**Kick-off: hinged floor grating for drain pits**

Councils and paving contractors ask us for a hinged grating over small drain pits in footpaths. Loose gratings get stolen or dropped into the pit, and crews need to clean these pits often. We plan 1,000 a year of one size. Price matters a great deal: this is a cheap trade product, but it has to last.

**Fits into**
- A recess 520 x 520 mm and 30 mm deep, with concrete placed against the outside. The rim is level with the paving.
- A pit opening 420 mm wide and 410 mm front to rear. The seat round it is 50 mm at the front and sides and 60 mm at the rear.
- Two M8 anchor bolts from the builder, 470 mm apart, 25 mm in from the front edge.

**Must do**
- Carry AS 3996 class A: a 3.3 kN wheel on 100 x 100 mm, then tests of 6.7 kN (service) and 10 kN (ultimate) on a 240 mm block.
- Have no slot wider than 16 mm and no step over 2 mm.
- Open with an ordinary pit hook, at no more than 40 N on the free edge.
- Stay open unattended and leave the whole pit opening clear.
- When open, take a 150 N push at the free edge, and not touch paving that stands 2 mm proud.
- Not come out of its frame without cutting.
- Weigh no more than 18 kg complete, so that one person can set it.
- Last twenty years outdoors, wet and silty, without repainting.

**Who makes it**
We are a general metal fabricator with machining, welding, presses, sawing, sheet and plate cutting, and bending. Outside suppliers offer castings, forgings, fasteners, plastics, paint, powder coating and plating.

---

The load, the lift and the mass pull against each other. The grating has to span the pit within 30 mm of depth, yet one hand must open it and one person must carry it. I settle the span first, because the hinge has to live in what is left.

**Spanning the pit**

A single leaf is the simplest cover, but at this size it would need about 50 N at the free edge, against a limit of 40. So there are two leaves. Hinged at opposite sides, they would meet over the pit and need a beam there, and the beam would be in the way of the shovel. I put them side by side instead, both hinged at the rear, each spanning front to rear. Each is 251 mm wide and 503 mm long over its ears.

The bearing bars run from end band to end band, 468 mm between band centres. I choose flats 3.5 x 20 mm, 15 to a leaf at 15 mm pitch. A 100 mm wheel patch then always covers at least six, counting side bars. If those six get no help, each sees 3300 x (468/4 - 100/8) / 6 = 57,500 Nmm. Its section modulus is 3.5 x 20²/6 = 233 mm³, so the stress is 246 MPa. That is over the yield of S235 and well under the 355 MPa of S355, so the leaves are S355. Bars 5 mm thick would add 3.3 kg and break the mass limit. A 20 mm pitch would open 16.5 mm slots. At 15 mm the slots are 11.5 mm, and 13.75 mm beside the side bars.

The bars need something to keep them upright and share load. Cross rods let into notches would allow bars 26 mm deep, but a 6 mm notch leaves the same 20 mm at the weakest section. The bars would be 2.2 kg heavier in all, which leaves no room for a coating, and 30,000 bars a year would need notching. So four 6 mm rods pass under plain bars, 1 mm clear of the ledge. They also give the pit hook something to catch.

Side bars and end bands are 5 mm plate, 27 mm deep, and stand on the frame's ledge with their tops flush with the rim.

**A frame that is also the formwork**

The frame is 3 mm sheet bent to an angle, wall outside and ledge inward. Rolled angle 5 mm thick would add about 2 kg. The side walls run the full 520 mm and cover the ends of the front and rear rails, so the outside is closed to concrete. A slit 1.5 mm wide frees each end of the side rails' bends, and the corner weld shuts it. The front and side rails are S235 with a 3 mm inside radius. Their bend ends 6 mm from the outer face and the leaf starts at 7 mm, so it stands on flat metal.

The anchor holes are 9 mm. The bars pass 7 mm above the ledge there, enough for a plain M8 head of 5.3 mm without a washer.

**A hinge that hangs slack when shut**

Screw-on hinges can be removed, and a close-fitting pin would take part of the wheel load. Instead each side bar runs on past the rear band as a rounded ear, and a 12 mm rod is welded into both ears. The rod turns in two lugs welded to the rear rail. The lug holes are 15 mm, so a shut leaf rests on the ledge and the rod hangs free. Nothing unscrews.

A flat cover, 32 x 4 mm, closes the channel over each rod. It is also the stop: the rear band swings over it and its top edge lands on it, 18 mm behind the rod and almost above the rear wall. The band's face is 18 mm from the axis and the cover's front corner 15.6 mm. With 1.5 mm of rod play, 0.9 mm is left at the worst.

The leaf lands at 113 degrees and settles to about 117 as the play is taken up. There the side bars lean on the wall's inner edge, which stays at full height behind the ears. Paving begins 3 mm further out, so the leaf clears it by 3 x sin 63° = 2.7 mm, or 1.8 mm if the paving is 2 mm proud.

The price of this compact stop is its short lever. A push of 150 N at 491 mm gives 150 x 491/18 = 4.1 kN, and the leaf's own weight brings it to about 4.4 kN. With the push at mid-edge, each lug holds down 2.2 kN, 8 mm from the ear, centre to centre. The rod sees 2200 x 8/170 = 104 MPa. The lug's 4.5 mm crown, taken as a beam built in across the hole, sees 2200 x (15/8) / (5 x 4.5²/6) = 244 MPa. The lugs and the rear rail are therefore S355, and so is the rod, in case someone pushes harder. The rear rail gets a wider bend of 6 mm inside radius.

**Zinc in the hinge**

Twenty wet years without paint means hot-dip galvanizing, 55 µm thick on the 3 mm sheet and more on the thicker steel. Coating the pieces first would let the welds burn it off, so the cover is dipped whole, with the leaves hanging open. The hinge must then drain. I leave 3 mm between ear and lug, and two small pegs on each rod, 1 mm inside the lugs, keep that gap between 2 and 4 mm. Even so, I estimate that frozen zinc could hold a leaf with about 75 Nm, as much as a 150 N hand can give. Each leaf is therefore swung until the zinc has set. The first lot must prove this.

Both bands have a drain 24 x 5 mm under each end. At the rear these empty the hinge channel into the pit.

**Making and assembling it**

Lots of about a hundred suit laser cutting, a press brake, sawing and MIG welding in jigs. Only the bearing bars earn a press tool, for cropping. Rails, lugs, side bars and bands are laser-cut; rods, pegs and covers are sawn from stock bar. Nothing is bought in finished.

1. Weld the four rails in a jig and grind the seat flat.
2. Weld each leaf upside down in a comb, with the cross rods last, and flatten it.
3. Hold two lugs between the ears, push the rod through and plug-weld its ends. Slide the lugs outward and weld on the pegs.
4. Lower the leaves into the frame, with the lugs' tenons in their slots. Shim the gaps and weld the lugs.
5. Weld on the covers from behind, so that no bead lies where the band lands.
6. Galvanize, swing the leaves, and check swing, stop and rocking.

**Against the brief**

- Recess, pit opening and anchors: met. The frame is 520 mm square and 30 mm deep, with 420 x 410 mm clear and holes 470 mm apart.
- 3.3 kN wheel: to be tested. The bars see 246 MPa at most. On a hinge cover, a wheel's even pressure gives 0.33 x 29²/2 / (4²/6) = 52 MPa. I estimate 250 MPa in the cross rods beside a side ledge.
- 6.7 and 10 kN: to be tested. At 10 kN, shared by 15 bars, each sees 249 MPa. I expect the cross rods to yield locally at 10 kN, without collapse. What they see at 6.7 kN has still to be worked out, and more or stronger rods chosen if they yield there too.
- Slots: met, 13.75 mm at the widest over the pit. Behind the two middle ears, whose rounded ends leave a recess 20 mm wide and 19 mm long at the rim, it narrows to 7 mm between ears and wall. The ears fall away gently: at the 2 mm allowed for a step, 19 - √(12² - 10²) = 12.4 mm is left open front to rear, or 13.9 mm with the leaf pulled forward by the rod's 1.5 mm of play.
- Steps: flush by design; to be checked after galvanizing, which can warp a leaf.
- Lifting: met, about 28 N at the free edge, or 34 N where the hook catches the front cross rod.
- Staying open: missed. Only its weight holds a leaf up, with the centre of mass at least 93 mm behind the rod. Some 11 N at the free edge tips it back, and it then falls undamped with about 14 J. That can break the fingers of someone cleaning the pit, so before release each leaf must be given a catch that holds it open, which the model still lacks. I have yet to work out where it grips, since a 150 N push towards shut puts about 4 kN on anything as near the rod as the stop is. It must also come out of the zinc free to move, and keep working in silt.
- Clear opening: met. The lugs end 23 mm behind the pit's edge.
- 150 N push: missed. Towards shut, some 11 N tips the leaf until it has its catch. Against the stop, rod and lugs hold a push at mid-edge by the sums above; the rear wall is to be tested. I estimate 150 MPa there with concrete behind it. A push at a corner can put up to 4.4 kN on one lug, and 2 x 244 = 488 MPa in its crown. That is over the 355 MPa of S355, so the lugs must be made thicker before release. Standing free, rail and lugs would yield locally, so open leaves must not be pushed before the frame is set.
- Proud paving: met, 1.8 mm clear.
- Theft: met. The trade-off is repair: a damaged leaf is freed by cutting its rod.
- Mass: met, about 16 kg.
- Twenty years: not shown; 55 µm on the sheet allows a loss of under 3 µm a year. What the wet sites take from the zinc, and wear from the hinge, must be found before release, and the coating made thicker if that is more.
- Price: open. The brief sets no figure, and I have yet to cost the welding of 62 pieces and the swinging at the zinc bath.

design.py (build123d, millimetres) builds the pieces and their assembly, and ends with product, the parts list, where each made piece names the folder of its shop programs. Its other words: bodies: what moves as one, the first standing still; joins: how the copies of a body hold; joints: a tree, each at 0 in the pose drawn; stops: copies that meet at the end of a range; order: each copy with the way it comes from, and how far; show: about six seconds of the product at work; stands: false if it is held, hung or bolted down; mounted: what a wall, door or bench holds; carries: the load of its use; yearly: how many are made in a year; spec: the ratings, loads, sizes and flows of such a product.

FILE: design.py
"""Two-leaf hinged floor grating: welded steel, hot-dip galvanized as one, hanging open, hinges worked free hot."""
from math import atan2, degrees

from build123d import *


# Frame: its wall is closed all round, as it holds back the concrete
SIZE = 520
HEIGHT = 30
LEDGE = 50
REAR_LEDGE = 60  # wider, as it also carries the hinge
SHEET = 3
BEND_R = 3
REAR_BEND_R = 6  # the rear rail is S355, which needs a wider bend
RELIEF_W, RELIEF_H = 1.5, 7.5  # slit beside the end of a bend, shut by the seam's weld
ANCHOR_HOLE = 9  # at each front corner, for the builder's M8 anchor bolt (ISO 273), its head under the bars

# Leaves
GAP = 4  # beside and in front of each leaf
DEPTH = HEIGHT - SHEET
FLAT_T = 5  # side bars, end bands and lugs
BAR_T, BAR_H = 3.5, 20  # plain flat, flush with the top; the cross rods lie under it, 1 clear of the ledge
BARS = 15
BAR_PITCH = 15
CROSS_D = 6
CROSS_RODS = 4
CROSS_PITCH = 98
DRAIN_W, DRAIN_H = 24, 5  # under each end of a band: the hinge channel drains through it into the pit

# Hinge: each leaf has its own rod, welded in against theft, which turns in two lugs
ROD_D = 12
ROD_SET = 22
BAND_SET = 18  # rod axis to the rear band: the stop's lever; it leaves the slot of 8 that the band needs to swing
ROD_SINK = 1.5  # its ends lie this far inside the ears, for plug welds
EAR_R = 12  # also the rod's depth under the rim; the ear turns clear of the ledge
EAR_HOLE = 12.3
LUG_HOLE = 15  # 1.5 a side: room for zinc, and the shut leaf lies on the ledge
LUG_NOSE = 15  # rod axis to the lug's front
TENON = 12  # locates a lug in the rear ledge, and is plug-welded from below
ROOT = 0.2  # weld gap round a tenon, behind a lug and at each end of a cover
EAR_GAP = 3
PEG_D, PEG_L = 6, 5  # on the rod inside each lug: they keep the leaf centred and both ear gaps open
END_PLAY = 1  # between peg and lug, which meet on a line only
COVER_W, COVER_T = 32, 4

HALF = SIZE / 2
INSIDE = HALF - SHEET
SIDE_L = SIZE - LEDGE - REAR_LEDGE
LEAF_W = INSIDE - 1.5 * GAP
LEAF_X = (GAP + LEAF_W) / 2
BAND_L = LEAF_W - 2 * FLAT_T
ROD_L = LEAF_W - 2 * ROD_SINK
ROD_Y = HALF - ROD_SET
ROD_Z = HEIGHT - EAR_R
SEAT = SHEET - ROD_Z  # the ledge's top, from the rod axis
LUG_BACK = ROD_SET - SHEET - ROOT
LUG_X = (BAND_L - FLAT_T) / 2 - EAR_GAP  # from the middle of the leaf
PEG_X = LUG_X - (FLAT_T + PEG_D) / 2 - END_PLAY
LUG_XS = [x + side * LUG_X for x in (-LEAF_X, LEAF_X) for side in (-1, 1)]
COVER_L = 2 * (LUG_X - ROOT) - FLAT_T
REACH = ROD_Y + INSIDE - GAP  # rod axis to the leaf's free end

# The open leaf lands with the whole length of its rear band on the cover, just over the wall. Once the rod's play is
# taken up, the side bars meet the wall's inner edge as well, so the leaf never reaches the paving
OPEN = 2 * degrees(atan2(BAND_SET, EAR_R))

BAR_L = REACH - BAND_SET - 2 * FLAT_T
BAR_XS = [(i - (BARS - 1) / 2) * BAR_PITCH for i in range(BARS)]
CROSS_YS = [(i - (CROSS_RODS - 1) / 2) * CROSS_PITCH for i in range(CROSS_RODS)]
ANCHORS = [(side * (HALF - LEDGE / 2), LEDGE / 2) for side in (-1, 1)]


def angle(length, ledge, bend_r=BEND_R):
    """A rail's bent length. Its outer face stands at y = 0."""
    with BuildPart() as bent:
        with BuildSketch(Plane.YZ) as section:
            Polygon((0, 0), (ledge, 0), (ledge, SHEET), (SHEET, SHEET), (SHEET, HEIGHT), (0, HEIGHT), align=None)
            for corner, radius in (SHEET, bend_r), (0, bend_r + SHEET):
                fillet(section.vertices().sort_by_distance((corner, corner, 0))[0], radius)
        extrude(amount=length / 2, both=True)
    return bent.part


def wall_ends(rear):
    """Past its bend a side wall runs on flat, over the ends of the front and the rear rail."""
    with BuildSketch() as outline:
        for end, run in (-rear, LEDGE), (rear, REAR_LEDGE):
            with Locations((end * (SIDE_L + run) / 2, HEIGHT / 2)):
                Rectangle(run, HEIGHT)
            with Locations((end * (SIDE_L + RELIEF_W) / 2, 0)):
                SlotOverall(2 * RELIEF_H, RELIEF_W, rotation=90, mode=Mode.SUBTRACT)
    return outline.sketch


def mortises():
    with BuildSketch() as slots:
        with Locations([(x, ROD_SET) for x in LUG_XS]):
            Rectangle(FLAT_T + 2 * ROOT, TENON + 2 * ROOT)
    return slots.sketch


def cover_seats():
    with BuildSketch() as seats:
        with Locations((-LEAF_X, HEIGHT), (LEAF_X, HEIGHT)):
            Rectangle(COVER_L + 2 * ROOT, 2 * COVER_T)
    return seats.sketch


def make_front_rail():
    with BuildPart() as rail:
        add(angle(2 * INSIDE, LEDGE))
        with Locations(ANCHORS):
            Hole(ANCHOR_HOLE / 2)
    return rail.part


def make_rear_rail():
    with BuildPart() as rail:
        add(angle(2 * INSIDE, REAR_LEDGE, REAR_BEND_R))
        extrude(mortises(), amount=SHEET, mode=Mode.SUBTRACT)
        extrude(Plane.XZ * cover_seats(), amount=SHEET, dir=(0, 1, 0), mode=Mode.SUBTRACT)
    return rail.part


def side_rail(rear):
    """rear: 1 or -1, the end along x that meets the rear rail."""
    with BuildPart() as rail:
        add(angle(SIDE_L, LEDGE))
        extrude(Plane.XZ * wall_ends(rear), amount=SHEET, dir=(0, 1, 0))
    return rail.part


def make_left_rail():
    return side_rail(-1)


def make_right_rail():
    return side_rail(1)


def make_hinge_lug():
    """Origin on the rod axis. Its corners are clipped: in front for the band's swing, behind for the rail's bend."""
    with BuildPart() as lug:
        with BuildSketch(Plane.YZ):
            Polygon((-LUG_NOSE, SEAT), (LUG_BACK - REAR_BEND_R, SEAT), (LUG_BACK, SEAT + REAR_BEND_R),
                    (LUG_BACK, EAR_R), (ROD_SET - COVER_W, EAR_R), (-LUG_NOSE, 0), align=None)
            with Locations((0, SEAT)):
                Rectangle(TENON, SHEET, align=(Align.CENTER, Align.MAX))
            Circle(LUG_HOLE / 2, mode=Mode.SUBTRACT)
        extrude(amount=FLAT_T / 2, both=True)
    return lug.part


def make_hinge_cover():
    """Lies on the rear wall between two lugs, flush with the rim, and is welded from behind."""
    with BuildPart() as cover:
        with BuildSketch(Plane.YZ):
            Rectangle(COVER_W, COVER_T)
        extrude(amount=COVER_L / 2, both=True)
    return cover.part


def make_hinge_rod():
    with BuildPart() as rod:
        with BuildSketch(Plane.YZ):
            Circle(ROD_D / 2)
        extrude(amount=ROD_L / 2, both=True)
    return rod.part


def make_centring_peg():
    """Stands on the rod, and is welded on the side away from its lug. It swings from behind the rod to under it."""
    with BuildPart() as peg:
        with BuildSketch(Plane.YZ):
            Circle(PEG_D / 2)
        extrude(amount=PEG_L / 2, both=True)
    return peg.part


def make_cross_rod():
    with BuildPart() as rod:
        with BuildSketch(Plane.YZ):
            Circle(CROSS_D / 2)
        extrude(amount=BAND_L / 2, both=True)
    return rod.part


def make_side_bar():
    """Origin on the rod axis, round which the bar ends as an ear."""
    with BuildPart() as bar:
        with BuildSketch(Plane.YZ):
            Polygon((0, EAR_R), (-REACH, EAR_R), (-REACH, SEAT), (-BAND_SET, SEAT), (0, -EAR_R), align=None)
            Circle(EAR_R)
            Circle(EAR_HOLE / 2, mode=Mode.SUBTRACT)
        extrude(amount=FLAT_T / 2, both=True)
    return bar.part


def make_end_band():
    """Stands on the ledge, and carries the ends of the bearing bars."""
    with BuildPart() as band:
        with BuildSketch(Plane.XZ):
            Rectangle(BAND_L, DEPTH)
            with Locations([(end * BAND_L / 2, -DEPTH / 2) for end in (-1, 1)]):
                SlotOverall(2 * DRAIN_W, 2 * DRAIN_H, mode=Mode.SUBTRACT)
        extrude(amount=FLAT_T / 2, both=True)
    return band.part


def make_bearing_bar():
    with BuildPart() as bar:
        with BuildSketch(Plane.YZ):
            Rectangle(BAR_L, BAR_H)
        extrude(amount=BAR_T / 2, both=True)
    return bar.part


# Places within a leaf, from the middle of its hinge axis
GRID_Y = -(BAND_SET + REACH) / 2
SIDE_BAR_AT = [Pos(side * (LEAF_W - FLAT_T) / 2, 0, 0) for side in (-1, 1)]
BAND_AT = [Pos(0, GRID_Y + end * (BAR_L + FLAT_T) / 2, EAR_R - DEPTH / 2) for end in (1, -1)]
BAR_AT = [Pos(x, GRID_Y, EAR_R - BAR_H / 2) for x in BAR_XS]
CROSS_AT = [Pos(0, GRID_Y + y, EAR_R - BAR_H - CROSS_D / 2) for y in CROSS_YS]
PEG_AT = [Location((side * PEG_X, (ROD_D + PEG_L) / 2, 0), (0, 0, 90)) for side in (-1, 1)]

LEAVES = [Location((-LEAF_X, ROD_Y, ROD_Z), (-OPEN, 0, 0)), Location((LEAF_X, ROD_Y, ROD_Z))]
COVER_AT = [Pos(x, HALF - COVER_W / 2, HEIGHT - COVER_T / 2) for x in (-LEAF_X, LEAF_X)]
SIDE_Y = (LEDGE - REAR_LEDGE) / 2

if __name__ == "__main__":
    lug, cover, rod, peg = make_hinge_lug(), make_hinge_cover(), make_hinge_rod(), make_centring_peg()
    side_bar, band, bearing_bar, cross_rod = make_side_bar(), make_end_band(), make_bearing_bar(), make_cross_rod()
    assembly = Compound(children=[
        Location((0, -HALF, 0)) * make_front_rail(),  # Front rail-1
        Location((0, HALF, 0), (0, 0, 180)) * make_rear_rail(),  # Rear rail-1
        Location((-HALF, SIDE_Y, 0), (0, 0, -90)) * make_left_rail(),  # Left rail-1
        Location((HALF, SIDE_Y, 0), (0, 0, 90)) * make_right_rail(),  # Right rail-1
        *[Location((x, ROD_Y, ROD_Z)) * lug for x in LUG_XS],  # Hinge lug
        *[place * cover for place in COVER_AT],  # Hinge cover
        *[leaf * rod for leaf in LEAVES],  # Hinge rod
        *[leaf * place * peg for leaf in LEAVES for place in PEG_AT],  # Centring peg
        *[leaf * place * side_bar for leaf in LEAVES for place in SIDE_BAR_AT],  # Side bar
        *[leaf * place * band for leaf in LEAVES for place in BAND_AT],  # End band
        *[leaf * place * bearing_bar for leaf in LEAVES for place in BAR_AT],  # Bearing bar
        *[leaf * place * cross_rod for leaf in LEAVES for place in CROSS_AT],  # Cross rod
    ])


def copies(n, name, count):
    """The names of a piece's copies at leaf n."""
    return [f"{name}-{n * count + i + 1}" for i in range(count)]


def leaf_copies(n):
    counts = {"Side bar": 2, "End band": 2, "Bearing bar": BARS, "Cross rod": CROSS_RODS, "Hinge rod": 1,
              "Centring peg": 2}
    return [copies(n, name, count) for name, count in counts.items()]


def leaf_welds(n):
    """Fillets at the ends of bands, bars and rods, a tack beside each crossing, and the welds of the hinge."""
    sides, bands, bars, rods, pivot, pegs = leaf_copies(n)
    lugs, cover = copies(n, "Hinge lug", 2), copies(n, "Hinge cover", 1)
    pairs = (bands + rods, sides + bars), (pivot, sides + pegs), (lugs + cover, ["Rear rail-1"]), (cover, lugs)
    return [[a, b, "weld"] for these, those in pairs for a in these for b in those]


def leaf_steps(n):
    """Welded upside down in a comb jig, bar after bar, so that the torch has one side open; the lugs go on the rod."""
    sides, bands, bars, rods, pivot, pegs = leaf_copies(n)
    below = list(-Plane(LEAVES[n]).z_dir)
    return [{"put": sides[:1]},
            *[{"put": put, "from": below, "travel": 2 * DEPTH}
              for put in [bands, *[[bar] for bar in bars], sides[1:], rods]],
            {"put": copies(n, "Hinge lug", 2), "from": [0, 1, -1], "travel": 2 * DEPTH},
            {"put": pivot, "from": [1, 0, 0], "travel": LEAF_W},
            {"put": pegs, "from": list(Plane(LEAVES[n]).y_dir), "travel": DEPTH}]


def hinge(n, name, span):
    return {"name": name, "type": "hinge", "on": "frame", "moves": f"{name} leaf", "holds_by": "hand",
            "at": list(LEAVES[n].position), "axis": [-1, 0, 0], "range": span}


S235, S355 = "mild steel S235", "structural steel S355"  # S355 for what the test load and the stop bear on
PIECES = {"Front rail": S235, "Rear rail": S355, "Left rail": S235, "Right rail": S235, "Hinge cover": S235,
          "Hinge lug": S355, "Hinge rod": S355, "Side bar": S355, "End band": S355, "Bearing bar": S355,
          "Cross rod": S355, "Centring peg": S355}
SIDE_RAILS = ["Left rail-1", "Right rail-1"]
SERVICE_LOAD = 3300  # the wheel load of AS 3996 class A; its test loads, on a 240 block, are 6.7 and 10 kN
HAND = 150  # pushing an open leaf against its stop

product = {
    "name": "Hinged floor grating",
    "yearly": 1000,
    "pieces": {name: {"folder": name.lower().replace(" ", "_"), "material": steel, "finish": "zinc steel"}
               for name, steel in PIECES.items()},
    "bodies": {"frame": [], "left leaf": sum(leaf_copies(0), []), "right leaf": sum(leaf_copies(1), [])},
    # MIG beads are kept out of the hinge's gaps and dressed flush on seats, covers and ears; not drawn
    "joins": [[a, b, "weld"] for a in ("Front rail-1", "Rear rail-1") for b in SIDE_RAILS]
    + leaf_welds(0) + leaf_welds(1),
    # Drawn with the rod central in the lugs; as its play is taken up, a leaf leans 4 degrees further
    "joints": [hinge(0, "left", [-OPEN, 0]), hinge(1, "right", [0, OPEN])],
    "stops": [{"joint": "left", "at": 0, "between": ["End band-1", "Hinge cover-1"]},
              {"joint": "left", "at": -OPEN, "between": ["End band-2", "Front rail-1"]},
              {"joint": "right", "at": OPEN, "between": ["End band-3", "Hinge cover-2"]},
              {"joint": "right", "at": 0, "between": ["End band-4", "Front rail-1"]}],
    "order": [
        {"put": ["Rear rail-1"]},
        {"put": ["Left rail-1"], "from": [-1, 0, 0], "travel": LEDGE},
        {"put": ["Front rail-1"], "from": [0, -1, 0], "travel": LEDGE},
        {"put": ["Right rail-1"], "from": [1, 0, 0], "travel": LEDGE},
        {"group": "left leaf", "steps": leaf_steps(0)},
        {"group": "right leaf", "steps": leaf_steps(1)},
        # The lugs drop into their slots, and are welded in with the leaves shimmed in the frame
        {"put": ["@right leaf"], "from": [0, 0, 1], "travel": 2 * HEIGHT},
        {"put": ["@left leaf"], "from": [0, 0, 1], "travel": 2 * HEIGHT},
        {"put": ["Hinge cover-2"], "from": [0, 0, 1], "travel": HEIGHT},
        {"put": ["Hinge cover-1"], "from": [0, -1, 0], "travel": LEDGE},
    ],
    "show": [{"move": {"left": -OPEN}, "seconds": 1.6}, {"move": {"right": OPEN}, "seconds": 1.6},
             {"move": {"left": 0}, "seconds": 1.6}, {"move": {"right": 0}, "seconds": 1.6}],
    "carries": [{"on": leaf_copies(1)[2], "newtons": SERVICE_LOAD}],
    "stands": False,
    "mounted": ["Front rail-1", "Rear rail-1", *SIDE_RAILS],  # set in concrete over the pit, and bolted down
    "spec": {"size": [SIZE, None, None], "grams": 16000, "use": "outdoor, wet",
             "loads": [{"joint": "left", "newtons": HAND}, {"joint": "right", "newtons": HAND}]},
}
